**Kick-off: desktop automatic screw-fastening machine**

Contract assemblers of desk telephones and small electronics still drive screws by hand. Torque varies and screws are missed. They want a bench machine that fetches, places and drives the screws itself, with one work place being loaded while the other is worked. We plan 300 machines a year at a factory cost of no more than €4,000.

**What it must do**
- Drive M3 pan-head screws (head 5.6 mm, up to 10 mm long), two kinds in one product, at 0.3 to 1.6 N m and 900 rpm.
- Travel between bit and work: 500 mm across, 400 mm front to back, 80 mm vertical, at 800, 800 and 400 mm/s.
- Carry 8 kg at each work place.
- Return to a taught point within 0.05 mm.

**What it must fit**
- The first work piece is a telephone base, 201.6 x 183.6 mm, with a housing 16 mm deep. Supply one holder for it; the other place stays bare for the customer's own.
- Customers' fixtures bolt down with M5 screws, 45 mm apart across and 70 mm along, on two 6 mm dowels 90 mm apart.
- Bench space: 1,250 mm wide, 950 mm deep, 900 mm high. A hand terminal may lie outside it.
- Mass: 110 kg at most, for a bench and a small lift table.
- Supply: 230 V, 500 W, and shop air at 0.5 MPa.

**Use and service**
- Dry indoor workshop, two shifts. Dropped screws are normal.
- Emergency stop to ISO 13850.
- The customer's own fitter services it with hand tools, on the bench. Wear parts must be catalogue items.

**Our means**
In house we turn, weld, saw, mill, laser-cut, fold and powder-coat. Regular suppliers cast, mould, forge, extrude, stamp, grind, cut gears, wind springs, plate, anodise and make circuit boards.

## Design

## What the brief loads

I plan for 5 m/s², which reaches 800 mm/s in 0.16 s and 64 mm. Moving masses are estimates.

- Work place: 8 kg of work and about 5 kg of table. 13 x 5 = 65 N, plus 10 N for wipers, makes 75 N.
- Head: about 7.7 kg. 7.7 x 5 + 10 = 49 N.
- Driving: about 32 N of spring and 10 N of floating weight press on screw and work through bit and nozzle tip, so 42 N.

## Loading one place while the other is worked

**1. The bridge stands still and two tables move.** A moving bridge would take columns, beam and head along, about 26 kg. That needs 130 N, and it would sweep over the operator's hands. A turntable with two 256 x 280 plates needs a circle of at least 584 mm, and still an axis of its own for the 400 mm front to back, so it saves no drive. Two tables 336 mm apart need 75 N each. At the front end a plate's rear edge is 12 mm ahead of the bit's line.

**2. One driver serves both tables.** A second head would double the dearest assembly. The cost aim rules it out.

**3. Screws are picked up by vacuum.** Blowing them through a hose suits long screws; short M3 pan heads can tumble. The nozzle's 5.8 mm pocket takes the 5.6 mm head. At 0.06 MPa below the room it holds 24.6 mm² x 0.06 = 1.5 N at best, against less than 0.1 N of screw. Two kinds of screw need two drum feeders, in front of the columns, with pickups 496 mm apart.

## Speed at this price

**4. Toothed belts on stepper motors.** A ball screw of 10 mm lead would turn at 4,800 rpm for 800 mm/s, too fast for a stepper, and a servo with a screw costs more. A 20-tooth pulley of 3 mm pitch moves 60 mm a turn, so 800 rpm is enough. At 6,400 steps a turn, one step is 0.0094 mm.

| Axis | Needs | Rated | Holding torque / 9.55 mm |
|---|---|---|---|
| Y1, Y2 | 75 N | 110 N | 198 N |
| X | 49 N | 75 N | 131 N |
| Z | 87 N | 90 N | 131 N |

Z is worst at the bottom while driving: 59 N of balance spring, less 14 N of slide weight, plus 32 N of float spring and 10 N for wipers. That leaves only 3 N, so it must be tested. A screw that jams at full float raises the need to 101 N, still under the 131 N that the motor holds.

**5. Each motor is sunk 6 mm into its 10 mm plate.** The shaft then runs through nearly the whole belt. The idler turns on two 695 bearings and a 5 mm shank. The belt acts 4 mm above its boss. Tension alone, two strands at 110 N, gives 220 x 4 / 12.3 = 72 MPa; at the motor's full 198 N up to half is added to each strand, which makes 418 x 4 / 12.3 = 136 MPa.

**6. A spring carries Z.** It pulls 26 to 59 N against the slide's estimated 24 N. If weighing bears that out, the head does not fall when power fails, and no brake is needed.

## Keeping the bit upright

**7. The beam is a closed aluminium box with a channel in front.** The bit stands 147 mm ahead of the rail seats, so driving twists the beam with 42 x 147 = 6.2 N m. At mid-span the tip, 340 mm below, leans about 0.003 mm. Without the rear wall, plain torsion gives about 0.2 mm, over the 0.02 mm I allow. But the slide governs: its 84 x 10 mm plate is free for about 200 mm below the guide blocks, and 42 N acting 56 mm ahead of its middle shift the tip by about 0.2 mm. That is a miss; ribs must make the slide over ten times as stiff. Two 15 mm rails 72 mm apart carry the head.

**8. Beam and columns are extruded.** Together they weigh about 12 kg. The same sections in cast iron would add 20 kg and endanger the 110 kg limit. At 300 a year the dies serve about 215 m of beam and 350 m of column.

**9. Each table runs on one 20 mm rail with two blocks.** Thrust at the plate's far edge and the offset work give 42 x 0.166 + 80 x 0.038 = 10 N m of roll, to be confirmed against the guide's catalogue moment.

## Seating a screw without forcing it

**10. The driver floats.** Its holder slides 8 mm on two hardened 8 mm posts against two springs. A fork sensor trips at 2 mm of float, so a screw that has not gone home is noticed. The driver is bought, with a clutch from 0.3 to 1.6 N m.

**11. The nozzle tip gives way by 8 mm.** It slides in a bronze guide that unscrews by hand and bares the bit for changing. A sealed bearing above steadies the bit.

**12. A shuttle parts one screw from the row.** Its notch is one shank deep, and a fence shuts it at the pickup. A 12 mm air cylinder moves it 10 mm.

## Dropped screws, and service on the bench

**13. Steel strips cover the Y guides.** Each saddle reaches round its strip, whose folded edges run in grooves. These edges stand 7 mm above the cover, so a screw with a 5.6 mm head can still roll under; a brush along each slot must close the gap.

**14. Console and electrics are one drawer.** With two side screws out it pulls forward, its leads still plugged in. A fixed cabinet would mean turning the machine round.

**15. The columns are bolted to faced pads on the frame's sides, not to the cover.** Once drawer, feeder shelves, tables, saddles, strips and end blocks are off, the cover comes out with the bridge in place.

**16. Leads to the head run in a chain of 58 mm radius,** over nine diameters of the thickest, 6 mm lead. A lead and a clear hose arch from the Z cover to driver and nozzle.

**17. Both stop buttons act through a safety relay and contactor.** They cut motors, driver, feeders and valves, and a dump valve vents the cylinders.

## Making

- Frame: S235, 3 mm, laser-cut, folded and welded; 12 mm pads faced after welding.
- Covers, console, air box: DC01, 1.5 mm, folded and powder-coated. Strips and beam cover: S355. Tray, rear floor, flags, belt caps and chain hanger: DC01, zinc-plated.
- Beam and columns: 6063-T6, extruded and sawn; the beam's guide and drive seats milled in one set-up, the columns drilled.
- Deck, tables, saddles, carriage, slide, holder, brackets, gates: 6061-T6, milled from plate or bar. At these numbers no casting tool is needed.
- Idler pins, spring seats, nozzle body and tip: stainless 303, turned. Nozzle guide: phosphor bronze.
- Fixture plates, nest and yoke: phenolic laminate, routed or milled.
- Bought: guides, NEMA 23 motors, belts, pulleys, driver, feeders, supplies, drives, air parts, chain, terminal. Springs are wound and the controller board is made by suppliers.

## Assembly

1. Weld and coat the frame; fit rear floor and feet.
2. Build the deck with rails, motors and belts; bolt it in.
3. Build the beam on a bench. Bolt the left column to its pad, the beam to that column, then the right column to both beam and pad.
4. Bring the cover in under the bridge; close the rear.
5. Fit saddles, end blocks, strips, tables and plates.
6. Fit the Z unit, slide, chain, cover, then the floating driver and nozzle.
7. Add driver supply, air box, feeder shelves and nest.
8. Push in the drawer; set the shelves so that the pickups lie under the bit; teach the points.

## Check against the brief

| Target | Verdict |
|---|---|
| One place loaded while the other works | Missed as yet: the layout allows it, but without the guard nobody can safely load one table while the head and the other table run. On its way to the far feeder the head passes above the rear edge of the plate being loaded |
| M3, two kinds, 0.3 to 1.6 N m, 900 rpm | Met by the driver's and feeders' ratings |
| Travel 500 x 400 x 80 mm | Met as travel. At full depth the head clears the gates only within 231 mm of the middle, which is where the work's pocket ends. That makes 462 mm across at that depth; the buyer must say whether it is enough |
| 800, 800, 400 mm/s | To be tested against the motors' torque curves |
| 8 kg a place | Drive force met (75 of 110 N); guide moment to be confirmed |
| 0.05 mm | To be tested |
| Telephone base and holder | Met: pocket 202 x 184 mm, left place only |
| Customers' fixture pattern | Met on both tables, once the laminate plate is unscrewed |
| 1,250 x 950 x 900 mm | Met: about 1,100 over the feeders' leads, 820 without the mains plug, 780 high |
| 110 kg | Design value 85 kg; a rough sum of parts gives 94. To be weighed |
| 230 V, 500 W | To be measured: the supplies' ratings add up to 510 W before losses, but they draw only what is used. All axes at full speed take 2 x 75 x 0.8 + 49 x 0.8 + 87 x 0.4 = 194 W; with the full 100 W at 24 V and 60 W for the driver that makes 354 W, which leaves 146 W for losses |
| Air at 0.5 MPa | Met for the cylinders: at least 85 mm² x 0.5 MPa = 42 N for a shuttle of about 0.1 kg. The ejector's vacuum behind the regulator is to be checked in its data sheet |
| Two shifts | Not shown: the life of belts, guides and balance spring, whose hooks reach 880 MPa, must be worked out from the buyer's yearly screw count |
| Emergency stop | Circuit provided; to be tested |
| Bench service with hand tools | To be tested; drawer and bit are reached from the front |
| Catalogue wear parts | Missed in part: bit, belts and guides are catalogue items, but nozzle tip, nozzle guide, shuttle and fence are our own and must be stocked as spares. Before release tip and guide must give way to a catalogue suction nozzle, to be tried for its hold on both kinds of screw and for the same 8 mm of give; whether shuttle and fence may stay our own is a question for the buyer |
| €4,000 | Not costed; all parts must be priced before release. Served by belts and steppers, one driver, and no casting tools |

Weak spots still open:
- Belt tension puts 150 N (X) to 220 N (Y) on the motors' shafts, where many data sheets allow 75 N. There is no outer bearing; one must be added unless the motor's maker confirms the load.
- The axes have no encoders, so a lost step shows only at the next homing. Homing after each work piece must catch it, or encoders be added.
- The balance spring has just 2 N in hand at the top, which the slide's ribs may use up. It needs a softer spring, stretched further.
The gravest: the front is open. Each site needs a risk assessment, but before release the machine itself must have an interlocked guard that leaves the standing table open for loading but keeps hands from the head and from any moving table, within the bench space and the 16 kg left. Its place and cost are still open: the plates, each set 38 mm inward, leave just 336 - 256 - 76 = 4 mm between them, and the head passes over the one being loaded. The model does not yet show this guard, the slide's ribs, the brushes, the softer balance spring or the catalogue suction nozzle: it still has the open front and our own nozzle tip and guide.

design.py (build123d, millimetres) builds the pieces and their assembly, and ends with product, the parts list, where each made piece names the folder of its shop programs. Part 1 of 5:

FILE: design.py
"""Desktop twin-table screw fastening robot: X and Z on a fixed bridge, two Y tables, one driver, two feeders."""

import math
from collections import namedtuple
from functools import cache

from build123d import *


# ---------------------------------------------------------------- standard sizes
PITCH = {3: 0.5, 4: 0.7, 5: 0.8, 8: 1.25, 10: 1.5}
CLEAR = {3: 3.4, 4: 4.5, 5: 5.5, 8: 9, 10: 11}
HEAD = {3: 5.5, 4: 7, 5: 8.5, 8: 13}  # ISO 4762
SINK = {3: (6.5, 3.2), 4: (8, 4.2), 5: (10, 5.2)}  # counterbore, its depth
CLINCH_HOLE = {3: 4.2, 4: 5.4}
LEAD_IN, DOWEL_GRIP = 0.5, 0.02  # an m6 dowel's hole in aluminium is reamed so much under size
SHEET = 1.5  # covers; the inner bend radius is one thickness
UP, DOWN, FRONT, BACK, RIGHT, LEFT = Rot(0, 0, 0), Rot(180, 0, 0), Rot(90, 0, 0), Rot(-90, 0, 0), Rot(0, 90, 0), Rot(0, -90, 0)
HALF_TURN = Rot(0, 0, 180)
SIDES = (-1, 1)
CUT = Mode.SUBTRACT


def grid(xs, ys):
    return [(x, y) for x in xs for y in ys]


def pair(half, middle=0):
    return (middle - half, middle + half)


def row(count, pitch, middle=0):
    return [middle + (k - (count - 1) / 2) * pitch for k in range(count)]


def around(count, radius):
    return [Rot(0, 0, 360 * k / count) * Pos(radius, 0) for k in range(count)]


def on(way, level, points):
    """Spots on the face that looks along way; points give the two other coordinates, in the order x, y, z."""
    axis = [round(abs(c)) for c in Plane(way).z_dir].index(1)
    return [Pos(*p[:axis], level, *p[axis:]) * way for p in points]


def within(frames, spots=(UP,), lift=0):
    """The spots in each of the frames, lifted along their own axis."""
    frames, spots = ([v] if isinstance(v, Location) else v for v in (frames, spots))
    return [f * s * Pos(0, 0, lift) for f in frames for s in spots]


def behind(spots, thickness):
    """The same spots on the far face of a wall."""
    return [s * Pos(0, 0, -thickness) * DOWN for s in spots]


# ---------------------------------------------------------------- axes
X_STROKE, Y_STROKE, Z_STROKE = 500, 400, 80
HEAD_X, Y_POSE, Z_ABOVE = -36, (140, 0), 20
BIT_Y = 360
FLOAT, NOZZLE_TRAVEL, SHUTTLE_STROKE = 8, 8, 10
NOZZLE_SEATED, DEPTH_TRIP = 6, 2  # the tip's travel on a seated screw; the float at which a screw counts as raised

# ---------------------------------------------------------------- guides and belt drives of all axes
Guide = namedtuple("Guide", "w h m sink grip block_w block_l gap holes depth nipple")
HG15 = Guide(15, 15, 4, 7.5, 9.7, 34, 61.4, 4.3, 26, 5, (6, 5.3))  # HGR15 rail, HGH15CA block
EG20 = Guide(20, 15.5, 5, 9.5, 7, 42, 69.1, 6, 32, 7, (8, 12))  # EGR20 rail, EGH20CA block
RAIL_PITCH, RAIL_END, RAIL_SEAT, BLOCK_H = 60, 20, 1, 28
X_RAIL_HOLES, Y_RAIL_HOLES, Z_RAIL_HOLES = 12, 10, 4
GUIDE_H = BLOCK_H - RAIL_SEAT
PLATE_T = 10
MOTOR_W, MOTOR_PILOT, SHAFT_D, SHAFT_L = 57, 38.1, 8, 24  # NEMA 23
MOTOR_HOLES = grid(pair(23.57), pair(23.57))
MOTOR_WALL, MOTOR_POCKET = 4, 61  # each motor is sunk into its plate, so that its shaft runs through nearly the whole belt
XZ_MOTOR_L, Y_MOTOR_L = 56, 76
TEETH, BELT_PITCH, BELT_W, BELT_BACK = 20, 3, 15, 1.3  # HTD 3M
PULLEY_D, FLANGE_D, BELT_MID, WHEEL_W = 18.34, 24, 14, 18
DEGREES_A_MM = 360 / (TEETH * BELT_PITCH)
BEARING_695, BEARING_624 = (5, 7.6, 13, 4), (4, 6.9, 13, 5)  # bore, inner ring, outside, width
IDLER_SEAT = BELT_MID - BEARING_695[3]
BRACKET_W, BRACKET_X, BRACKET_T, LUG_X, LUG_H = 24, (-8, 38), 4, 30, 13
BRACKET_SLOTS, SLOT_TRAVEL = grid([20], pair(6)), 5
TENSION_X, TENSION_Z, BLOCK_T, BLOCK_HOLES = 49, 8.5, 10, grid([0], pair(7.5))
GROOVE_X = (-14, 58)
JAW_L, JAW_Y, JAW_LOW, CAP_T = 36, (-6, PULLEY_D / 2), 1, 2
JAW_GROOVE, JAW_GROOVES = (2, 1.3), [x for x in row(12, BELT_PITCH) if abs(x) > BELT_PITCH]
JAW_HOLES, CAP_HOLES = grid(pair(11), [1]), grid([0], pair(9.3, BELT_MID))
SENSOR_HOLES, SENSOR_BASE = grid([0], pair(9.5)), 3
FLAG_T, FLAG_L, FLAG_FOOT, FLAG_BLADE, FLAG_HOLES = 1, 20, 12, 17, grid(pair(6), [7])
BUFFER_D, BUFFER_L = 12, 15  # polyurethane, 300 N/mm; they meet saddle, carriage and slide, and stand clear of the guide blocks
CLIP_T, CLIP_REACH = 1.5, {3: 7, 4: 9}  # P-clips: the doubled tab; from screw to cable

# ---------------------------------------------------------------- base
BRIDGE_W = 740  # between the columns; the shell passes between them
BASE_W, BASE_D, BASE_LOW, BASE_TOP, SHOULDER_R = BRIDGE_W - 2, 810, 22, 165, 16
SHELL_Y, CREASE_Z, CONSOLE_TOP, SLOPE, CONSOLE_W = 56, 100, 159, 37, BASE_W - 2
SLOPE_Y = (CONSOLE_TOP - CREASE_Z) * math.tan(math.radians(SLOPE))
CONSOLE_LINE = [(SHELL_Y, CONSOLE_TOP), (SLOPE_Y, CONSOLE_TOP), (0, CREASE_Z), (0, BASE_LOW), (SHELL_Y, BASE_LOW)]
PANEL = Pos(0, 0, CREASE_Z) * Rot(90 - SLOPE, 0, 0) * Pos(0, 38, 0)
STOP_X, SELECTOR_X, RED_X, GREEN_X, LAMP_X = 309, 253, 211, 168, 124
RECESS_X, RECESS_Z, RECESS_W, RECESS_H, RECESS_D = 200, 62, 130, 28, 22
PORT_X, PORT_HOLES = 20, grid(pair(12.5), [0])  # D-sub 9
INNER_X, SHELL_PLAY = BASE_W / 2 - SHEET, 0.5
FRAME_X = INNER_X - SHELL_PLAY
FRAME_T, FRAME_LOW, FRAME_TOP, SIDE_FLANGE, CROSS_FLANGE = 3, 24, 130, 40, 30
FRAME_H, FRAME_MID, FRAME_Y = FRAME_TOP - FRAME_LOW, (FRAME_TOP + FRAME_LOW) / 2, (60, 805)
CROSSES = [Pos(0, 600, FRAME_MID), Pos(0, BASE_D - SHEET, FRAME_MID) * HALF_TURN]
FRONT_BAR_AT, FRONT_BAR_Y, FRONT_BAR_H, FRONT_BAR_L = Pos(0, 75, FRAME_MID), -9, 31, 716  # it stands up in front of the deck, so that the drawer passes under it
CROSS_HOLE_Y, CROSS_WINDOWS, CROSS_WINDOW = 18, (-240, -85, 85, 240), (124, 70)
DECK_HOLES = on(UP, FRAME_H / 2, grid((-236, 0, 236), [CROSS_HOLE_Y]))
CROSS_FLOOR_HOLES = on(DOWN, -FRAME_H / 2, grid(pair(150), [CROSS_HOLE_Y]))
REAR_HOLES = on(FRONT, 0, grid((-318, 0, 318), pair(35)))
SIDE_HOLE_X, LEAD_CLIP_Y, FLOOR_SCREW_Y, FOOT_Y, SHELL_SCREW_Y, LEAD_HOLE_Y = 348, 260, 660, (140, 740), (110, 300, 760), 400
FLOOR_T, FLOOR_HOLES = 1, on(DOWN, FRAME_LOW, grid(pair(SIDE_HOLE_X), [FLOOR_SCREW_Y])) + within(CROSSES, CROSS_FLOOR_HOLES)
FEET, FOOT_D = grid(pair(SIDE_HOLE_X), FOOT_Y), 40
LEAD_CLIPS = grid(pair(SIDE_HOLE_X), [LEAD_CLIP_Y])  # they grip the feeders' leads
PAD_STOCK, PAD_T, PAD_W, PAD_H, PAD_PLAY = 12, 11.5, 104, 78, 2  # the pads stand through frame and shell, and are faced to the width of the bridge
FAN_X, FAN_HOLES, INLET_X, INLET_HOLES, EARTH_AT, PANEL_EARTH_X = 85, grid(pair(25), pair(25)), -240, grid([0], pair(20)), (-170, 545), -195
FRAME_EARTH, SHELL_EARTH = on(BACK, FRAME_T, [(-162, 0)]), on(RIGHT, -INNER_X, [(780, 140)])

# The console and the tray with all electrics are one drawer: with its two side screws out it pulls forward by its recesses, on the side channels
TRAY_W, TRAY_Y, TRAY_RIM, TRAY_Z = 672, (SHELL_Y + SHEET, 596), 18, FRAME_LOW + FRAME_T + SHEET
TRAY_HOLES = on(BACK, TRAY_Y[0] + SHEET, grid(row(4, 200), [TRAY_Z + 10]))
TRAY_GUIDE_Y, TRAY_GUIDE_H, TRAY_PLAY = (160, 580), 12, 1
LOCK_Y, LOCK_Z, LOCK_TAB = 96, 139, (48, 15)  # the tabs are long enough to spring out against the shell
MOTOR_SUPPLY_AT, MOTOR_SUPPLY_HOLES = Pos(-255, 460), grid(pair(25), pair(75))
LOGIC_SUPPLY_AT, LOGIC_SUPPLY_HOLES = Pos(-255, 230), grid([0], pair(39))
DRIVES_AT, DRIVE_HOLES = [Pos(245, y) for y in row(4, 110, 340)], grid(pair(56), [0])
BOARD_AT, BOARD_W, BOARD_D, BOARD_T, STANDOFF_L = Pos(0, 250), 180, 120, 1.6, 12
BOARD_HOLES = grid((-85, 0, 85), pair(55))
DIN_AT, DIN_HOLES = Pos(-50, 480), grid(pair(80), [0])
PLUGS = {  # the board's sockets by place and number of pins
    "selector": (-63, -51, 9), "left keys": (-38, -51, 5), "left port": (-18, -51, 3), "right port": (16, -51, 3), "right keys": (38, -51, 6), "pendant": (62, -51, 4),
    "X home": (-70, 51, 3), "Z home": (-57, 51, 3), "depth": (-44, 51, 3), "vacuum": (-31, 51, 3), "valves": (-16, 51, 5), "driver": (16, 51, 4), "fan": (32, 51, 2), "Y2 home": (48, 51, 3), "right feeder": (64, 51, 3),
    "24 V": (-82, -32, 2), "safety": (-82, -8, 3), "Y1 home": (-82, 10, 3), "left feeder": (-82, 28, 3),
    "stop contact": (-68, -9, 2), "left screw": (-69, 39, 3), "left gate": (-69, 29, 2), "right screw": (68, 39, 3), "right gate": (68, 29, 2),
    **{f"{axis} drive": (82, y, 4) for axis, y in zip(("Y1", "Y2", "X", "Z"), row(4, 20))}}
PENDANT_HOLE, HARNESS_D = (160, 122), 24

# ---------------------------------------------------------------- Y axes
Y_AXIS_X, Y_HOME = 168, 198
Y_MID = Y_HOME + Y_STROKE / 2
DECK_AT, DECK_W, DECK_Y = Pos(0, 0, FRAME_TOP + PLATE_T), 490, (72, 802)
DECK_WINDOWS = [(pair(90), (120, 590)), (pair(90), (645, 770))]
SHELL_RESTS, REST_L = on(UP, 0, grid((*pair(100), *pair(235)), pair(110, Y_MID))), 20  # they carry a hand that leans on the shell
Y_BELT_X, Y_MOTOR_Y, Y_IDLER_Y, Y_JAW_Y, Y_FLAG_X, Y_BLOCKS = 38, 661, 169, 22, -38, pair(36)
Y_UNITS = [Pos(s * Y_AXIS_X, 0) for s in SIDES]
Y_RAIL, Y_DRIVE = Pos(0, Y_MID) * Rot(0, 0, 90), Pos(Y_BELT_X, Y_MOTOR_Y) * Rot(0, 0, -90)
Y_JAW, Y_FLAG = Pos(Y_BELT_X, Y_JAW_Y) * Rot(0, 0, -90), Pos(Y_FLAG_X, 0) * Rot(0, 0, 90) * DOWN
Y_SENSOR = Pos(Y_FLAG_X, Y_HOME) * Rot(0, 0, 90)
STRIP_W, STRIP_L, STRIP_TOP, STRIP_EDGE, STRIP_HOLES = 134, 652, 183, 11, grid(pair(55), [10])
SLOT_W, SLOT_BAY = 116, 65  # the slot widens at the motor, for a key to reach its screws
Y_BUFFERS = grid(pair(29), [31])
END_L, END_W, END_STEM_W, END_HOLES, END_SINK = 34, 128, 110, grid(pair(40), [19]), 10
END_H, END_STEM_H = STRIP_TOP - SHEET - FRAME_TOP - PLATE_T, BASE_TOP + 1 - FRAME_TOP - PLATE_T
Y_ENDS = [Pos(0, Y_MID - STRIP_L / 2), Pos(0, Y_MID + STRIP_L / 2) * HALF_TURN]
SADDLE_W, SADDLE_L, SADDLE_T, SADDLE_H, CHEEK_W = 170, 146, 8, 19, 16
SADDLE_GROOVE = (6, 4)  # the strip's edges run in these, 7 over the shell, which keeps a finger out
SADDLE_GROOVES = pair(SADDLE_W / 2 - CHEEK_W - SADDLE_GROOVE[0] / 2)
TABLE_W, TABLE_L, TABLE_T, TABLE_HOLES = 180, 230, 10, grid(pair(77), pair(55))
TABLE_GRID, TABLE_DOWELS = (row(4, 45), row(4, 70)), grid(pair(45), [0])
SADDLE_DOWELS = [(-77, 0), (77, 0)]
TABLES = [DECK_AT * u * Pos(0, Y_HOME + y, GUIDE_H) for u, y in zip(Y_UNITS, Y_POSE)]
FIXTURE_W, FIXTURE_L, FIXTURE_T, FIXTURE_SHIFT, FIXTURE_SINK = 256, 280, 15, (38, 10), 7.5
FIXTURE_SCREWS = grid(TABLE_GRID[0][::3], TABLE_GRID[1][1::2])
FIXTURE_SPARE = grid((-57, 77), (-74, 114)) + [(60, -45)]
FIXTURE_PINS, NOTCH_W, NOTCH_DEPTHS = [(-110, -118), (112, 112), (-110, -74)], 86, (57, 13)
NOTCH_SCREWS = on(FRONT, NOTCH_DEPTHS[0] - FIXTURE_L / 2, grid(pair(22), [FIXTURE_T / 2]))
PIN_L, PIN_LAND = 24, 1.5  # a pin is round only so far above the plate, then it tapers: the nest may be lifted by one edge
FIXTURES = [t * Pos(-s * FIXTURE_SHIFT[0], FIXTURE_SHIFT[1], SADDLE_H + TABLE_T) for t, s in zip(TABLES, SIDES)]
NEST_AT, NEST_L, NEST_T, POCKET_W, POCKET_L, POCKET_DEEP = FIXTURES[0] * Pos(0, 0, FIXTURE_T), 264, 12, 202, 184, 4
CLAMP_Y, CLAMP_BLOCK, CLAMP_BLOCK_HOLES, TOGGLE_HOLES = -117, (66, 28, 13), grid(pair(24), [0]), grid(pair(11), [0])
WORK_H, SPEAKER_Y, YOKE_W, YOKE_Y, YOKE_T, YOKE_SCREW_Y = 16, -48, 82, (-88, -26), 8, -81
YOKE_PADS, YOKE_PAD, YOKE_GAP = grid(pair(33.5), [-55]), (10, 30, 3), 2  # foam, squeezed by a third

# ---------------------------------------------------------------- bridge
COLUMN_W, COLUMN_D, COLUMN_FRONT, COLUMN_LOW, BRIDGE_TOP, COLUMN_CAP_T = 40, 125, 465, 30, 617, 3
COLUMN_WALL, COLUMN_END_WALL, COLUMN_RIB = 4, 8, 21
COLUMN_Y, COLUMN_TOP = COLUMN_FRONT + COLUMN_D / 2, BRIDGE_TOP - COLUMN_CAP_T
COLUMNS = [Pos(s * (BRIDGE_W + COLUMN_W) / 2, COLUMN_Y) for s in SIDES]
BOLT_Y = pair(39)
BASE_BOLTS, BASE_DOWELS = grid(BOLT_Y, pair(30)), grid([0], pair(30))
BEAM_BOLTS, BEAM_DOWELS, BEAM_WAYS = grid(BOLT_Y, pair(50)), [(0, 0), (BOLT_Y[1], 0)], grid([5], pair(38))
BOLT_WAY = 15
CAP_SCREWS = grid([0], pair((COLUMN_D - COLUMN_END_WALL) / 2))
BEAM_H, BEAM_FRONT, BEAM_END_T, BEAM_FLANGE, BEAM_REAR_WALL, BEAM_BOSS, WEB_Y = 130, 463, 12, 6, 5, 14, 507
BEAM_L, BEAM_Z = BRIDGE_W - 2 * BEAM_END_T, BRIDGE_TOP - BEAM_H / 2
BEAM_LIP, BEAM_REAR = WEB_Y - BEAM_FRONT, WEB_Y - COLUMN_FRONT - COLUMN_D
WEB = Pos(0, WEB_Y, BEAM_Z) * FRONT  # on the beam and the head: x to the right, y up, z to the front
BEAM_END_HOLES = grid(pair(30), [-PLATE_T / 2]) + grid(pair(57), [BEAM_REAR + 8])
BEAM_ENDS = [WEB * Pos(-BEAM_L / 2, 0) * HALF_TURN, WEB * Pos(BEAM_L / 2, 0)]
BEAM_COVER_H, BEAM_COVER_EDGE, BEAM_COVER_HOLES = 92, 7, pair(35)
X_RAILS, X_BLOCKS, X_MOTOR_X, X_IDLER_X = pair(36), pair(56), -292, 296
X_BUFFERS, X_BUFFER_SPACER = grid(pair(25), [34]), 14  # met 3 past the stroke, and squeezed 3 at full speed; the flag has 7 to the floor of its fork
WINDOW, MOTOR_COVER, MOTOR_COVER_HOLES = (76, 62), (100, 86), grid(pair(44), pair(37))
CHAIN_PITCH, CHAIN_H, CHAIN_W, CHAIN_Y, CHAIN_TURN_X, CHAIN_LINKS = 36, 30, 34, 567, 272, (15, 5, 8)
CHAIN_R = CHAIN_PITCH / 2 / math.sin(math.pi / 2 / CHAIN_LINKS[1])
CHAIN_Z, CHAIN_FIXED_X, CHAIN_MOVING_X, CHAIN_WAY_X = WEB_Y - CHAIN_Y, -290, -6, -322
CHAIN_HOLES = pair(6.5, CHAIN_Z)
GLIDE_T, GLIDE_FRONT, GLIDE_HOLES = 1, 2, grid(row(4, 210), [-PLATE_T / 2])
SUPPLY_WAY, SENSOR_WAY = (-340, -28), (-345, -21)
AIR_W, AIR_D, AIR_Z, AIR_TAB = 88, 110, (290, BRIDGE_TOP), 16
GAUGE_Z, REGULATOR_Z, AIR_INLET_Z, AIR_WAY_Z = 510, 432, 363, 330
AIR_AT = Pos(-BRIDGE_W / 2 - COLUMN_W, COLUMN_FRONT)
AIR_UNIT_Y, AIR_UNITS, AIR_UNIT_HOLES = 94, (345, 425), pair(26)  # ejector, valves
VACUUM_SPOT, VACUUM_W = on(BACK, AIR_D, [(-36, 548)])[0], 30  # read and set from the rear
AIR_BOX_HOLES, AIR_LID_HOLES = grid([22], (305, 570)), grid([-10], (25, 85))
DRIVER_SUPPLY_AT, DRIVER_SUPPLY_HOLES = Pos(-BRIDGE_W / 2, 522, 368) * RIGHT, grid(pair(80), [6])
MAINS_WAY, BUSHING_D = Pos(-BRIDGE_W / 2, COLUMN_Y, 271) * RIGHT, 10  # the supply's mains lead leaves the column here, 60 over the fixtures

# ---------------------------------------------------------------- head
CARRIAGE_AT = WEB * Pos(HEAD_X, 0, GUIDE_H)
CARRIAGE_W, CARRIAGE_H, RIB_L, RIB_T, RIB_H = 152, 114, 74, 9, 22
RIB_Y = pair((CARRIAGE_H - RIB_T) / 2)
RIB_HOLES, RIB_DOWELS = grid(pair(30), RIB_Y), grid([15], RIB_Y)
FLAG_LUG, FLAG_LUG_RAMP = 3, 6  # between the buffers; it sets the flag in its fork's beam at the end of the stroke
X_FLAG = Pos(-CARRIAGE_W / 2 - FLAG_LUG, 0, PLATE_T / 2 - FLAG_HOLES[0][1]) * LEFT * Rot(0, 0, -90)
X_SENSOR = Pos(0, 0, GUIDE_H + PLATE_T / 2 - FLAG_HOLES[0][1]) * LEFT * Rot(0, 0, -90)
ZPLATE_AT = CARRIAGE_AT * Pos(0, 0, RIB_H + PLATE_T)
COVER_W, COVER_Y, COVER_FRONT, COVER_R, COVER_CREASE, COVER_SLOPE, COVER_ROLL = 130, (-77, 228), 60, 4, 200, 50, 60
COVER_SKIRT, COVER_OVERHANG, COVER_REAR, COVER_SEAM = -11, 73, -97, -52
COVER_HOLES, COVER_FITTING, COVER_GROMMET = grid((-42, 138), [-PLATE_T / 2]), (138, 43), (112, -42)
COVER_LINE = [(COVER_CREASE + 1, COVER_FRONT), (COVER_Y[1], COVER_FRONT - (COVER_Y[1] - COVER_CREASE - 1) / math.tan(math.radians(COVER_SLOPE))), (COVER_Y[1], COVER_REAR), (COVER_OVERHANG, COVER_REAR)]
COVER_PLAY, COVER_SLIT = 0.3, 7  # a side, for coat and fold; the driver's lead is laid in through the slit
ZPLATE_W, ZPLATE_Y = COVER_W - 2 * (SHEET + COVER_PLAY), (-74, 210)
Z_RAIL_X, Z_RAIL_Y, Z_BLOCKS, Z_BELT_X, Z_MOTOR_Y, Z_IDLER_Y, Z_JAW_Y = -4, 63, (50, 114), 33, 176, 11, 116
Z_RAIL, Z_DRIVE, Z_JAW = Pos(Z_RAIL_X, Z_RAIL_Y) * Rot(0, 0, 90), Pos(Z_BELT_X, Z_MOTOR_Y) * Rot(0, 0, -90), Pos(Z_BELT_X, Z_JAW_Y) * Rot(0, 0, -90)
Z_FLAG_X, Z_FLAG_Y = -38, 118
Z_FLAG, Z_SENSOR = Pos(Z_FLAG_X, Z_FLAG_Y) * Rot(0, 0, 90) * DOWN, Pos(Z_FLAG_X, Z_FLAG_Y + Z_ABOVE) * Rot(0, 0, 90)
Z_DOG_AT, Z_DOG, Z_DOG_HOLES = Pos(-32, 24) * DOWN, (18, 10, 14), grid(pair(5), [0])  # behind the slide
Z_STOPS, Z_STOP_H = [Pos(Z_DOG_AT.position.X, -65) * Rot(0, 0, 90), Pos(-8, 189) * Rot(0, 0, -90)], (26, 40)  # for the dog; for the slide's top edge
Z_STOP_GRIP, Z_BUFFERS = 22.8, [h - BUFFER_D / 2 for h in Z_STOP_H]
BALANCE_X, BALANCE_Y, BALANCE_Z, PLATE_WAY = -27, (-62, 186), 48, (-48, 197)
GUARD_HOLES, GUARD_NOTCH = grid(pair(45), [-PLATE_T / 2]), (-47, 44)
PLATE_CLIP, SLIDE_CLIP = Pos(-51, 60) * HALF_TURN, Pos(-37, 70, PLATE_T) * HALF_TURN  # the depth sensor's lead rolls between them
HANGER_T, HANGER_X, HANGER_LEG, HANGER_HOLES = 2, (-42, 2), 28, grid((-34, -18), [-18])
HANGER_AT = Pos(0, BEAM_H / 2 + GLIDE_T + 2 * CHAIN_R, -PLATE_T)
HANGER_CHAIN = [z - GUIDE_H - RIB_H for z in CHAIN_HOLES]
SLIDE_AT = ZPLATE_AT * Pos(0, 0, GUIDE_H)
SLIDE_W, SLIDE_Y, FOOT_T, FOOT_REBATE, FOOT_HOLES = 84, (-179, 145), 10, 1, pair(30)
SLIDE_FACE = WEB_Y - 2 * GUIDE_H - RIB_H - 2 * PLATE_T - BIT_Y
TOOL_AT = Pos(HEAD_X, BIT_Y, BEAM_Z + SLIDE_Y[0] + FOOT_T)  # on the bit's axis, under the holder
FOOT_NOTCH, POSTS = (44, 32), grid(pair(33), [10])
POST_D, POST_SEAT, SLEEVE_D, SEAT_Z, SEAT_D, SEAT_BORE, SEAT_T = 7.98, 7, 9, 79, 12, 5.3, 1.5  # a shaft of 8 f7
BUSH, BUSH_SEAT = (8.03, 10.04, 10), 10.01  # ISO 3547: the bore as it closes in a seat of 10 H7
HOLDER_W, HOLDER_H, HOLDER_Y, HOLDER_CORNER, HOLDER_GAP, DRIVER_D = 86, 38, (-27, 28), 14, 1, 30
HOLDER_SCREWS, HOLDER_SINK, POST_TOP = grid(pair(24), (9, 29)), 12, HOLDER_H + FLOAT
POST_L = POST_SEAT + POST_TOP
DEPTH_FLAG = Pos(0, HOLDER_Y[1], HOLDER_H / 2) * BACK * Rot(0, 0, -90)
DEPTH_SENSOR = Pos(0, SLIDE_Y[0] + FOOT_T + (HOLDER_H + FLAG_L) / 2 + DEPTH_TRIP, PLATE_T) * Rot(0, 0, 90)
ARM_W, ARM_Y, ARM_Z, ARM_FRONT, PORT_Z = 22, (17, 27), (-65, -53), -14, -59
ARM_HOLES, ARM_DOWELS = [(0, 22)], grid(pair(7.5), [22])  # the dowels hold the nozzle on the driver's axis
ARM_PORT = on(FRONT, ARM_FRONT, [(0, PORT_Z)])  # to the front, so that fitting and tube pass ahead of the screw gates
NOZZLE_Z, NOZZLE_D, NOZZLE_HEAD, NOZZLE_BORE, NOZZLE_WEB = (-89, -46), 16, 19, 9, 3
GUIDE_Z, GUIDE_THREAD, GUIDE_PILOT, GUIDE_NOSE = (-100, -78), (12, 1, 6), (13, 3), (10, 6)  # M12 x 1: it unscrews by hand with tip and spring, and bares the bit
TIP_Z, TIP_D, TIP_TAIL, TIP_FLANGE, TIP_BORE, TIP_POCKET = -112, 7.5, 6.6, 2, 5, (5.8, 2.6)  # takes an M3 pan head of 5.6
BEARING_Z = NOZZLE_Z[1] - BEARING_624[3]
TIP_SEAT, WEB_Z, BIT_D = GUIDE_Z[1], BEARING_Z - NOZZLE_WEB, 3.96

# ---------------------------------------------------------------- feeders: the left one; the right one is turned about the bit's line
SHELF_Z, SHELF_T, SHELF_X, SHELF_Y = 182, 10, (-526, -262), (-89, 54)
FEEDS = [Pos(0, BIT_Y, SHELF_Z + SHELF_T), Pos(0, BIT_Y, SHELF_Z + SHELF_T) * HALF_TURN]
FEEDER_X, FEEDER_Y, FEEDER_Z, FEEDER_STEP = (-517, -322), (-80, 45), (8, 168), (-377, 89)
FEEDER_FEET = grid((-497, -342), (-62, 27))
FEEDER_SCREWS, SHELF_SETTING = FEEDER_FEET[:2], 4  # the two feet that a key reaches; the shelf slides so far to bring the pickup under the bit
CORNER_L, CORNER_T, CORNER_H, CORNER_PLAY, CORNER_HOLES, CORNER_SET = 30, 8, 14, 0.3, [(16, -4), (-4, 16)], (7, 10)
CORNERS = [Pos(x + sx * CORNER_PLAY, y + sy * CORNER_PLAY) * Rot(0, 0, turn) for x, sx, y, sy, turn in
           [(FEEDER_X[0], -1, FEEDER_Y[0], -1, 0), (FEEDER_X[1], 1, FEEDER_Y[0], -1, 90), (FEEDER_X[1], 1, FEEDER_Y[1], 1, 180), (FEEDER_X[0], -1, FEEDER_Y[1], 1, 270)]]
SHELF_ARM_L, SHELF_ARM_T, SHELF_ARM_H, SHELF_ARM_HEEL, SHELF_ARM_HOLES, SHELF_HOLES = 140, 14, 54, 12, grid(pair(9), (-24, -44)), grid(pair(10), pair(25))
GATE_T, GATE_X, GATE_Y, GATE_H = 8, (-312, SHELF_X[1]), (-70, 35), 69
GATE_WALL_HOLES = grid([GATE_X[1] - GATE_T / 2], (-58, 15))
GATE_END_HOLES = grid((-276, -302), [GATE_Y[1] - GATE_T / 2])
PICK_X, SHUTTLE_X, SHUTTLE_Y = 2 - X_STROKE / 2, (-294, -243), (-40, -16, 14)
SHUTTLE_ARM_X, SHUTTLE_ARM_Y, SHUTTLE_ARM_L = (-293, -280), -27, 18
SHUTTLE_EDGE, SCREW_SLOT, RAIL_DIP, RAIL_GAP = PICK_X - 1.5, 3.3, 4, 0.3  # the notch is one shank deep
FENCE_X, FENCE_Y, FENCE_HOLES = (-290, PICK_X - SCREW_SLOT / 2), (-6, 3, 12), grid((-283, -269), [3])  # it shuts the notch, and keeps the screw within 0.15 of the bit's axis
SCREW_EYE = on(BACK, SHUTTLE_Y[2], [(PICK_X + 1.1, GATE_T - 3)])[0]  # sees a shank only at the notch's round end
EYE_DEPTH, EYE_OUT, EYE_NOSE = 12, 8, 2  # the sensor's nose is plain
GATE_GUIDE_Z, GATE_RAIL_HOLES, GATE_BLOCK_HOLES = 52, grid([0], row(3, 20)), grid(pair(7.5), pair(5))  # MGN9C
GATE_RAIL_AT, GATE_BLOCK_AT = on(LEFT, GATE_X[1] - GATE_T, grid((SHUTTLE_ARM_Y - SHUTTLE_STROKE / 2, SHUTTLE_ARM_Y), [GATE_GUIDE_Z]))
CYLINDER_X, CYLINDER_Y, CYLINDER_W = -286, (-79, -47), 22
CYLINDER_PORTS = within(on(UP, CYLINDER_W, grid([CYLINDER_X], (-73, -62))), Rot(0, 0, 215))
CYLINDER_HOLES, SHUTTLE_HOLES = grid(pair(7.5, CYLINDER_X), [-53]), grid([sum(SHUTTLE_ARM_X) / 2], pair(4.5, SHUTTLE_ARM_Y))
PENDANT_AT = Pos(706, 300, 0) * Rot(0, 0, -33)  # it lies flat on the bench


# ---------------------------------------------------------------- features
def pad(xs, ys, zs, r=0, mode=Mode.ADD, at=UP):
    """A block between the given faces, its upright corners rounded."""
    with BuildSketch(Plane(at).offset(min(zs))) as outline:
        with Locations((sum(xs) / 2, sum(ys) / 2)):
            size = abs(xs[1] - xs[0]), abs(ys[1] - ys[0])
            RectangleRounded(*size, r) if r else Rectangle(*size)
    extrude(outline.sketch, abs(zs[1] - zs[0]), mode=mode)


def prism(plane, points, span, r=0, mode=Mode.ADD):
    """A polygon drawn out along the plane's normal; r: one radius, or one for each corner."""
    with BuildSketch(plane.offset(span[0])) as outline:
        Polygon(*points, align=None)
        for point, radius in zip(points, r if isinstance(r, tuple) else [r] * len(points)):
            if radius:
                fillet(outline.vertices().sort_by_distance(point)[0], radius)
    extrude(outline.sketch, span[1] - span[0], dir=plane.z_dir, mode=mode)


def rod(d, zs, at=UP, mode=Mode.ADD):
    with Locations(*within(at, lift=zs[0])):
        Cylinder(d / 2, zs[1] - zs[0], align=(Align.CENTER, Align.CENTER, Align.MIN), mode=mode)


def hexagon(across, zs, at=UP, mode=Mode.ADD):
    with BuildSketch(Plane(at).offset(zs[0])) as outline:
        RegularPolygon(across / 2, 6, major_radius=False)
    extrude(outline.sketch, zs[1] - zs[0], mode=mode)


def turned(profile, mode=Mode.ADD):
    """A profile of (diameter, z), revolved about z."""
    with BuildSketch(Plane.XZ) as half:
        Polygon(*[(d / 2, z) for d, z in profile], align=None)
    revolve(half.sketch, Axis.Z, mode=mode)


def hole(spots, d, depth, lead=0):
    rod(d, (-depth, 0), spots, CUT)
    if lead:
        with Locations(*within(spots, lift=-lead)):
            Cone(d / 2, d / 2 + lead, lead, align=(Align.CENTER, Align.CENTER, Align.MIN), mode=CUT)


def counterbored(spots, m, thickness, sink=None):
    hole(spots, CLEAR[m], thickness)
    hole(spots, SINK[m][0], sink or SINK[m][1])


def tapped_blind(spots, m, depth):
    hole(spots, m, depth)
    hole(spots, m - PITCH[m], depth + 2 * PITCH[m])


def slot(spots, length, w, depth):
    with BuildSketch(*[Plane(s) for s in spots]) as outline:
        SlotCenterToCenter(length, w)
    extrude(outline.sketch, -depth, mode=CUT)


def folded(plane, line, t, span, r=None):
    """Sheet folded along a line on its outer face, which turns left at each corner; r: the inner radii."""
    line = [Vector(p) for p in line]
    normals = [Vector(0, 0, 1).cross((b - a).normalized()) for a, b in zip(line, line[1:])]
    inner = [p + (m + n) * (t / (1 + m.dot(n))) for p, m, n in zip(line, normals[:1] + normals, normals + normals[-1:])]
    radii = r if isinstance(r, tuple) else [r or t] * (len(line) - 2)
    prism(plane, [(p.X, p.Y) for p in line + inner[::-1]], span, (0, *[v + t for v in radii], 0, 0, *radii[::-1], 0))


def rail_length(holes):
    return (holes - 1) * RAIL_PITCH + 2 * RAIL_END


def rail_holes(holes):
    return on(UP, -RAIL_SEAT, grid(row(holes, RAIL_PITCH), [0]))


def block_holes(guide, level):
    return on(UP, level, grid(pair(guide.holes / 2), pair(guide.holes / 2)))


def rail_seat(at, guide, holes):
    """A groove that lines up the rail, 0.1 wider than it."""
    pad(pair(rail_length(holes) / 2 + 4), pair(guide.w / 2 + 0.05), (-RAIL_SEAT, 0), 3.5, CUT, at)
    hole(within(at, rail_holes(holes)), guide.m, PLATE_T - RAIL_SEAT)


def drive_seat(at, span, beyond=0):
    """The motor's pocket, pilot and screws and, span further along x, the idler's groove; beyond: the pocket runs out at that side."""
    pad(pair(MOTOR_POCKET / 2), (-MOTOR_POCKET / 2, MOTOR_POCKET / 2 + beyond), (-PLATE_T, -MOTOR_WALL), 8.5, CUT, at)
    hole(behind([at], MOTOR_WALL), MOTOR_PILOT + 0.1, MOTOR_WALL, LEAD_IN)
    hole(within(at, on(UP, 0, MOTOR_HOLES)), CLEAR[4], MOTOR_WALL)
    idler = at * Pos(span, 0)
    pad(GROOVE_X, pair(BRACKET_W / 2 + 0.1), (-RAIL_SEAT, 0), 3.5, CUT, idler)
    hole(within(idler, on(UP, -RAIL_SEAT, BRACKET_SLOTS)), 4, PLATE_T - RAIL_SEAT)
    hole(within(idler * Pos(TENSION_X, 0), on(UP, -RAIL_SEAT, BLOCK_HOLES)), 3, PLATE_T - RAIL_SEAT)


X_DRIVE = Pos(X_MOTOR_X, 0)
X_SPAN, Y_SPAN, Z_SPAN = X_IDLER_X - X_MOTOR_X, Y_MOTOR_Y - Y_IDLER_Y, Z_MOTOR_Y - Z_IDLER_Y
# Each block has its grease nipple at its outer end
X_BLOCKS_AT = [Pos(x, y) * (HALF_TURN if x < 0 else UP) for x, y in grid(X_BLOCKS, X_RAILS)]
Y_BLOCKS_AT = [Pos(0, y) * Rot(0, 0, 90 * s) for y, s in zip(Y_BLOCKS, SIDES)]
Z_BLOCKS_AT = [Pos(Z_RAIL_X, y) * Rot(0, 0, 90 * s) for y, s in zip(Z_BLOCKS, SIDES)]
SENSOR_SPOTS, FLAG_SPOTS = on(UP, 0, SENSOR_HOLES), on(UP, 0, FLAG_HOLES)


# ---------------------------------------------------------------- frame and base covers
def make_side_channel():
    """The left one, turned over for the right; its web's outer face is x = 0."""
    with BuildPart() as p:
        folded(Plane.XZ, [(SIDE_FLANGE, FRAME_H / 2), (0, FRAME_H / 2), (0, -FRAME_H / 2), (SIDE_FLANGE, -FRAME_H / 2)], FRAME_T, (-FRAME_Y[1], -FRAME_Y[0]))
        for way, s in ((UP, 1), (DOWN, -1)):
            hole(on(way, s * FRAME_H / 2, grid([FRAME_X - SIDE_HOLE_X], (LEAD_CLIP_Y, FLOOR_SCREW_Y))), CLEAR[4], FRAME_T)
            hole(on(way, s * FRAME_H / 2, grid([FRAME_X - SIDE_HOLE_X], FOOT_Y)), CLEAR[10], FRAME_T)
        hole(on(LEFT, 0, grid(SHELL_SCREW_Y, [0])), CLEAR[4], FRAME_T)
        hole(on(LEFT, 0, [(LEAD_HOLE_Y, 0)]), HARNESS_D + 4, FRAME_T)
        pad(pair(PAD_W / 2 + 0.1, COLUMN_Y), pair(PAD_H / 2 + 0.1), (0, FRAME_T), 6.1, CUT, Location(Plane.YZ))
    return p.part


def make_cross_channel():
    with BuildPart() as p:
        folded(Plane.YZ, [(CROSS_FLANGE, FRAME_H / 2), (0, FRAME_H / 2), (0, -FRAME_H / 2), (CROSS_FLANGE, -FRAME_H / 2)], FRAME_T, pair(FRAME_X - SIDE_FLANGE))
        pad(pair(FRAME_X - FRAME_T), (0, FRAME_T), pair(FRAME_H / 2 - 3 * FRAME_T))
        for x in CROSS_WINDOWS:
            pad(pair(CROSS_WINDOW[0] / 2, x), pair(CROSS_WINDOW[1] / 2), (-FRAME_T, 0), 10, CUT, FRONT)
        hole(DECK_HOLES, CLEAR[5], FRAME_T)
        hole(CROSS_FLOOR_HOLES + REAR_HOLES, CLEAR[4], FRAME_T)
        hole(FRAME_EARTH, 4, FRAME_T)
    return p.part


def make_front_bar():
    with BuildPart() as p:
        level, inner, wall = FRAME_H / 2, FRAME_X - SIDE_FLANGE, (-FRONT_BAR_Y - FRAME_T, -FRONT_BAR_Y)
        folded(Plane.YZ, [(FRONT_BAR_Y, level + FRONT_BAR_H), (FRONT_BAR_Y, level - FRAME_T), (CROSS_FLANGE, level - FRAME_T)], FRAME_T, pair(inner))
        for s in SIDES:  # ears that stand on the side channels
            ear = [(inner, 2 * FRAME_T), (inner + FRAME_T, 2 * FRAME_T), (inner + FRAME_T, 0), (FRONT_BAR_L / 2, 0), (FRONT_BAR_L / 2, FRONT_BAR_H / 2), (inner, FRONT_BAR_H)]
            prism(Plane.XZ, [(s * x, level + z) for x, z in ear[::s]], wall)
        hole(DECK_HOLES, CLEAR[5], FRAME_T)
    return p.part


def make_tray_guide():
    with BuildPart() as p:
        pad(TRAY_GUIDE_Y, (0, TRAY_GUIDE_H), pair(FRAME_T / 2), 2)
    return p.part


def make_rear_floor():
    with BuildPart() as p:
        pad(pair(FRAME_X - 1), (CROSSES[0].position.Y, BASE_D - 2), (-FLOOR_T, 0), 3)
        hole(behind(within(Pos(0, 0, -FRAME_LOW), FLOOR_HOLES), 0), CLEAR[4], FLOOR_T)
        slot([Pos(s * FRAME_X, FOOT_Y[1]) for s in SIDES], 2 * (FRAME_X - SIDE_HOLE_X), FOOT_D + 2, FLOOR_T)  # it comes off past the feet
    return p.part


def make_column_pad():
    with BuildPart() as p:
        pad(pair(PAD_W / 2), pair(PAD_H / 2), (-PAD_T, 0), 6)
        hole(on(UP, 0, BASE_BOLTS), 8, PAD_T)
        hole(on(UP, 0, BASE_DOWELS), 5.99, PAD_T, LEAD_IN)
        hole([UP], HARNESS_D, PAD_T)
    return p.part


MOTOR_SUPPLY_SPOTS = within(MOTOR_SUPPLY_AT, on(UP, 0, MOTOR_SUPPLY_HOLES))
LOGIC_SUPPLY_SPOTS = within(LOGIC_SUPPLY_AT, on(UP, 0, LOGIC_SUPPLY_HOLES))
DRIVE_SPOTS, DIN_SPOTS = within(DRIVES_AT, on(UP, 0, DRIVE_HOLES)), within(DIN_AT, on(UP, 0, DIN_HOLES))
BOARD_SPOTS = within(BOARD_AT, on(UP, 0, BOARD_HOLES))
TRAY_AT = Pos(0, 0, TRAY_Z)


def make_tray():
    with BuildPart() as p:
        w, (front, rear), relief = TRAY_W / 2, TRAY_Y, 2 * SHEET + 0.5
        folded(Plane.XZ, [(-w, TRAY_RIM), (-w, -SHEET), (w, -SHEET), (w, TRAY_RIM)], SHEET, (relief - rear, -front - relief))
        folded(Plane.YZ, [(front, TRAY_RIM), (front, -SHEET), (rear, -SHEET), (rear, TRAY_RIM)], SHEET, pair(w - relief))
        hole(within(TRAY_AT.inverse(), TRAY_HOLES) + MOTOR_SUPPLY_SPOTS, CLEAR[4], SHEET)
        hole(LOGIC_SUPPLY_SPOTS, CLEAR[3], SHEET)
        hole(DRIVE_SPOTS + DIN_SPOTS, CLINCH_HOLE[4], SHEET)
        hole(BOARD_SPOTS, CLINCH_HOLE[3], SHEET)
        hole(on(UP, 0, [EARTH_AT]), 4, SHEET)
        hole(on(UP, 0, [PENDANT_HOLE]), 12, SHEET)
        slot(within(on(UP, 0, grid(row(20, 12), [140])), Rot(0, 0, 90)), 40, 5, SHEET)  # cooling air comes in here
    return p.part


def make_shell():
    with BuildPart() as p:
        half = BASE_W / 2
        folded(Plane.XZ, [(half, BASE_LOW), (half, BASE_TOP), (-half, BASE_TOP), (-half, BASE_LOW)], SHEET, (-BASE_D, -SHELL_Y), SHOULDER_R - SHEET)
        for way, s in ((LEFT, -1), (RIGHT, 1)):
            pad(pair(SLOT_W / 2, s * Y_AXIS_X), pair(STRIP_L / 2 - 3, Y_MID), (BASE_TOP - SHEET, BASE_TOP), 4, CUT)
            pad((s * Y_AXIS_X, s * Y_AXIS_X + SLOT_BAY), pair(MOTOR_POCKET / 2, Y_MOTOR_Y), (BASE_TOP - SHEET, BASE_TOP), 3, CUT)
            hole(on(way, s * half, grid(SHELL_SCREW_Y, [FRAME_MID]) + [(LOCK_Y, LOCK_Z)]), CLEAR[4], SHEET)
            hole(on(way, s * half, [(LEAD_HOLE_Y, FRAME_MID)]), 20, SHEET)
        pad(pair(PAD_W / 2 + PAD_PLAY, COLUMN_Y), (0, FRAME_MID + PAD_H / 2 + PAD_PLAY), pair(half), 6, CUT, Location(Plane.YZ))  # open below: the shell lifts off with the bridge standing
        hole(SHELL_EARTH, 4, SHEET)
    return p.part


def shell_wall(play):
    """A wall that fills the shell, in a frame with y up and z out of the base."""
    half, low, top, r = INNER_X - play, BASE_LOW - FRAME_MID, BASE_TOP - SHEET - play - FRAME_MID, SHOULDER_R - SHEET - play
    prism(Plane.XY, [(-half, low), (half, low), (half, top), (-half, top)], (0, SHEET), (0, 0, r, r))


BULKHEAD_AT = Pos(0, SHELL_Y + SHEET, FRAME_MID) * FRONT
LOCK_SPOTS = on(LEFT, -FRAME_X, [(LOCK_Y, LOCK_Z)]) + on(RIGHT, FRAME_X, [(LOCK_Y, LOCK_Z)])


def make_bulkhead():
    """The console's back wall and the drawer's front; the shell's side screws go into its tabs."""
    with BuildPart() as p:
        shell_wall(SHELL_PLAY)
        (length, height), level, relief = LOCK_TAB, LOCK_Z - FRAME_MID, 2 * SHEET + 1
        for s in SIDES:
            pad((s * 25, s * 345), (-26, 66), (0, SHEET), 10, CUT)
            pad((s * (FRAME_X - relief), s * FRAME_X), pair(height / 2 + SHEET, level), (0, SHEET), 0, CUT)
            line = [(s * FRAME_X, SHEET - length), (s * FRAME_X, SHEET), (s * (FRAME_X - 2 * relief), SHEET)]
            folded(Plane.XZ, line[::s], SHEET, pair(height / 2, -level))
        hole(within(BULKHEAD_AT.inverse(), LOCK_SPOTS + within(TRAY_HOLES, lift=-SHEET)), CLINCH_HOLE[4], SHEET)
    return p.part


def make_rear_panel():
    with BuildPart() as p:
        shell_wall(SHELL_PLAY)
        hole(within(BACK, REAR_HOLES, SHEET), CLEAR[4], SHEET)
        hole(within(Pos(-FAN_X, 0), on(UP, SHEET, FAN_HOLES)), CLEAR[4], SHEET)
        for y in row(7, 8):
            slot([Pos(-FAN_X, y, SHEET)], round(2 * math.sqrt(26**2 - y**2)) - 4, 5, SHEET)
        pad(pair(24, -INLET_X), pair(14), (0, SHEET), 2, CUT)  # IEC 60320 C14 inlet
        hole(within(Pos(-INLET_X, 0), on(UP, SHEET, INLET_HOLES)), CLEAR[3], SHEET)
        hole([Pos(-PANEL_EARTH_X, 0, SHEET)], 4, SHEET)
    return p.part


def controls(*xs):
    return within(PANEL, on(UP, 0, grid(xs, [0])))


def make_console():
    with BuildPart() as p:
        folded(Plane.YZ, CONSOLE_LINE, SHEET, pair(CONSOLE_W / 2))
        hole(controls(*pair(STOP_X)), 22.3, SHEET)
        hole(controls(*pair(RED_X), *pair(GREEN_X), SELECTOR_X), 16.2, SHEET)
        hole(controls(*pair(LAMP_X)), 8.2, SHEET)
        pad(pair(11.5, -SELECTOR_X), pair(12.5), (-SHEET, 0), 0, CUT, PANEL)
        for s in SIDES:
            pad(pair(RECESS_W / 2, s * RECESS_X), pair(RECESS_H / 2, RECESS_Z), (-SHEET, 0), 2, CUT, FRONT)
    return p.part


def make_cheek():
    with BuildPart() as p:
        inset = SHEET * math.tan(math.radians(SLOPE / 2)), SHEET * math.tan(math.radians(45 - SLOPE / 2))
        top, low = CONSOLE_TOP - SHEET, BASE_LOW + SHEET
        prism(Plane.XY, [(SHEET, low), (SHELL_Y, low), (SHELL_Y, top), (SLOPE_Y + inset[1], top), (SHEET, CREASE_Z - inset[0])], (0, SHEET), (SHEET, 0, 0, SHEET, SHEET))
    return p.part


def make_recess():
    """A small box behind the console; z = 0 is its rim."""
    with BuildPart() as p:
        w, h = RECESS_W / 2 + SHEET, RECESS_H / 2 + SHEET
        folded(Plane.YZ, [(-h, 0), (-h, -RECESS_D), (h, -RECESS_D), (h, 0)], SHEET, pair(w - 2 * SHEET - 0.5))
        folded(Plane.XZ, [(-w, 0), (-w, -RECESS_D), (w, -RECESS_D), (w, 0)], SHEET, pair(h - 2 * SHEET - 0.5))
        pad(pair(9.7, PORT_X), pair(5.5), (-RECESS_D, SHEET - RECESS_D), 2, CUT)
        hole(within(Pos(PORT_X, 0), on(UP, SHEET - RECESS_D, PORT_HOLES)), 3.2, SHEET)
    return p.part


# ---------------------------------------------------------------- parts of every belt drive
IDLER_Z = pair(WHEEL_W / 2, BELT_MID)
PIN_ROOT, PIN_TOP, PIN_SLOT = IDLER_SEAT - 3, IDLER_SEAT + 2 * BEARING_695[3], (1.5, 1.5)  # the shank, not the thread, takes the belt's pull
PIN_OUTSIDE = [(3, PIN_ROOT - 7.5), (4, PIN_ROOT - 7), (4, PIN_ROOT - 1.5), (3, PIN_ROOT - 1.5), (3, PIN_ROOT), (4.4, PIN_ROOT), (4.99, PIN_ROOT + 0.3), (4.99, PIN_TOP), (7.4, PIN_TOP), (7.4, PIN_TOP + 3.5), (6.4, PIN_TOP + 4)]


def make_idler_pin():
    with BuildPart() as p:
        turned([(0, PIN_OUTSIDE[0][1]), *PIN_OUTSIDE, (0, PIN_OUTSIDE[-1][1])])
        pad(pair(5), pair(PIN_SLOT[0] / 2), (PIN_TOP + 4 - PIN_SLOT[1], PIN_TOP + 4), 0, CUT)
    return p.part


def make_idler_bracket():
    with BuildPart() as p:
        pad(BRACKET_X, pair(BRACKET_W / 2), (-RAIL_SEAT, BRACKET_T))
        pad((LUG_X, BRACKET_X[1]), pair(BRACKET_W / 2), (BRACKET_T, LUG_H))
        rod(7.4, (BRACKET_T, IDLER_SEAT))
        hole([Pos(0, 0, IDLER_SEAT)], 4, IDLER_SEAT + RAIL_SEAT)
        hole([Pos(0, 0, IDLER_SEAT)], 5.02, IDLER_SEAT - PIN_ROOT + 1)
        slot(on(UP, BRACKET_T, BRACKET_SLOTS), SLOT_TRAVEL, CLEAR[4], BRACKET_T + RAIL_SEAT)
        hole(on(RIGHT, BRACKET_X[1], [(0, TENSION_Z)]), 4, BRACKET_X[1] - LUG_X)
    return p.part


def make_tension_block():
    with BuildPart() as p:
        pad(pair(BLOCK_T / 2), pair(BRACKET_W / 2), (-RAIL_SEAT, LUG_H))
        hole(on(UP, LUG_H, BLOCK_HOLES), CLEAR[3], LUG_H + RAIL_SEAT)
        hole(on(RIGHT, BLOCK_T / 2, [(0, TENSION_Z)]), CLEAR[4], BLOCK_T)
    return p.part

def make_belt_jaw():
    with BuildPart() as p:
        pad(pair(JAW_L / 2), JAW_Y, (JAW_LOW, GUIDE_H))
        for x in JAW_GROOVES:  # for the HTD 3M teeth; the belt's ends meet between the screws
            pad(pair(JAW_GROOVE[0] / 2, x), (JAW_Y[1] - JAW_GROOVE[1], JAW_Y[1]), (JAW_LOW, GUIDE_H), 0, CUT)
        tapped_blind(on(UP, GUIDE_H, JAW_HOLES), 4, 12)
        hole(on(BACK, JAW_Y[1], CAP_HOLES), 3, JAW_Y[1] - JAW_Y[0])
    return p.part


def make_belt_cap():
    with BuildPart() as p:
        pad(pair(JAW_L / 2), pair(12.9), (0, CAP_T), 2)
        hole(on(UP, CAP_T, [(x, z - BELT_MID) for x, z in CAP_HOLES]), 3.2, CAP_T)
    return p.part


def make_flag():
    with BuildPart() as p:
        folded(Plane.YZ, [(-FLAG_T / 2, FLAG_BLADE), (-FLAG_T / 2, 0), (FLAG_FOOT - FLAG_T / 2, 0)], FLAG_T, pair(FLAG_L / 2))
        hole(within(FLAG_SPOTS, lift=FLAG_T), CLEAR[3], FLAG_T)
    return p.part


# ---------------------------------------------------------------- Y axes and fixtures
DECK_SEATS = within([FRONT_BAR_AT, *CROSSES], DECK_HOLES)
DECK_SPOTS = within(DECK_AT.inverse(), DECK_SEATS, PLATE_T)


def make_deck():
    with BuildPart() as p:
        pad(pair(DECK_W / 2), DECK_Y, (-PLATE_T, 0), 8)
        for xs, ys in DECK_WINDOWS:
            pad(xs, ys, (-PLATE_T, 0), 15, CUT)
        for unit in Y_UNITS:
            rail_seat(unit * Y_RAIL, EG20, Y_RAIL_HOLES)
            drive_seat(unit * Y_DRIVE, Y_SPAN)
            hole(within(unit * Y_SENSOR, SENSOR_SPOTS), 3, PLATE_T)
            hole(within(within(unit, Y_ENDS), on(UP, 0, END_HOLES)), 5, PLATE_T)
        hole(DECK_SPOTS, CLEAR[5], PLATE_T)
        hole(SHELL_RESTS, 4, PLATE_T)
    return p.part


def make_y_end_block():
    with BuildPart() as p:
        pad(pair(END_W / 2), (0, END_L), (END_STEM_H, END_H))
        pad(pair(END_STEM_W / 2), (4, END_L), (0, END_STEM_H), 4)
        counterbored(on(UP, END_H, END_HOLES), 5, END_H, END_SINK)
        tapped_blind(on(UP, END_H, STRIP_HOLES), 4, 9)
        tapped_blind(on(BACK, END_L, Y_BUFFERS), 4, 10)
    return p.part


def make_y_strip():
    with BuildPart() as p:
        half = STRIP_W / 2
        folded(Plane.XZ, [(half, -STRIP_EDGE), (half, 0), (-half, 0), (-half, -STRIP_EDGE)], SHEET, pair(STRIP_L / 2))
        hole(within(within(Pos(0, -Y_MID), Y_ENDS), on(UP, 0, STRIP_HOLES)), CLEAR[4], SHEET)
    return p.part


def make_saddle():
    with BuildPart() as p:
        pad(pair(SADDLE_W / 2), pair(SADDLE_L / 2), (0, SADDLE_H), 3)
        pad(pair(SADDLE_W / 2 - CHEEK_W), pair(SADDLE_L / 2), (SADDLE_T, SADDLE_H), 0, CUT)
        for x in SADDLE_GROOVES:
            pad(pair(SADDLE_GROOVE[0] / 2, x), pair(SADDLE_L / 2), (SADDLE_T - SADDLE_GROOVE[1], SADDLE_T), 0, CUT)
        hole(within(Y_BLOCKS_AT, block_holes(EG20, SADDLE_T)), CLEAR[5], SADDLE_T)
        hole(within(Y_JAW, on(UP, SADDLE_T, JAW_HOLES)), CLEAR[4], SADDLE_T)
        hole(within(Y_FLAG, FLAG_SPOTS), 3, SADDLE_T)
        hole(on(UP, SADDLE_H, TABLE_HOLES), 5, SADDLE_H)
        hole(on(UP, SADDLE_H, SADDLE_DOWELS), 4 - DOWEL_GRIP, SADDLE_H, 0.3)
    return p.part


def make_table():
    with BuildPart() as p:
        pad(pair(TABLE_W / 2), pair(TABLE_L / 2), (0, TABLE_T), 8)
        hole(on(UP, TABLE_T, grid(*TABLE_GRID)), 5, TABLE_T)
        counterbored(on(UP, TABLE_T, TABLE_HOLES), 5, TABLE_T)
        hole(on(UP, TABLE_T, TABLE_DOWELS), 6 - DOWEL_GRIP, TABLE_T, LEAD_IN)
        hole(on(UP, TABLE_T, SADDLE_DOWELS), 4.03, TABLE_T)
    return p.part
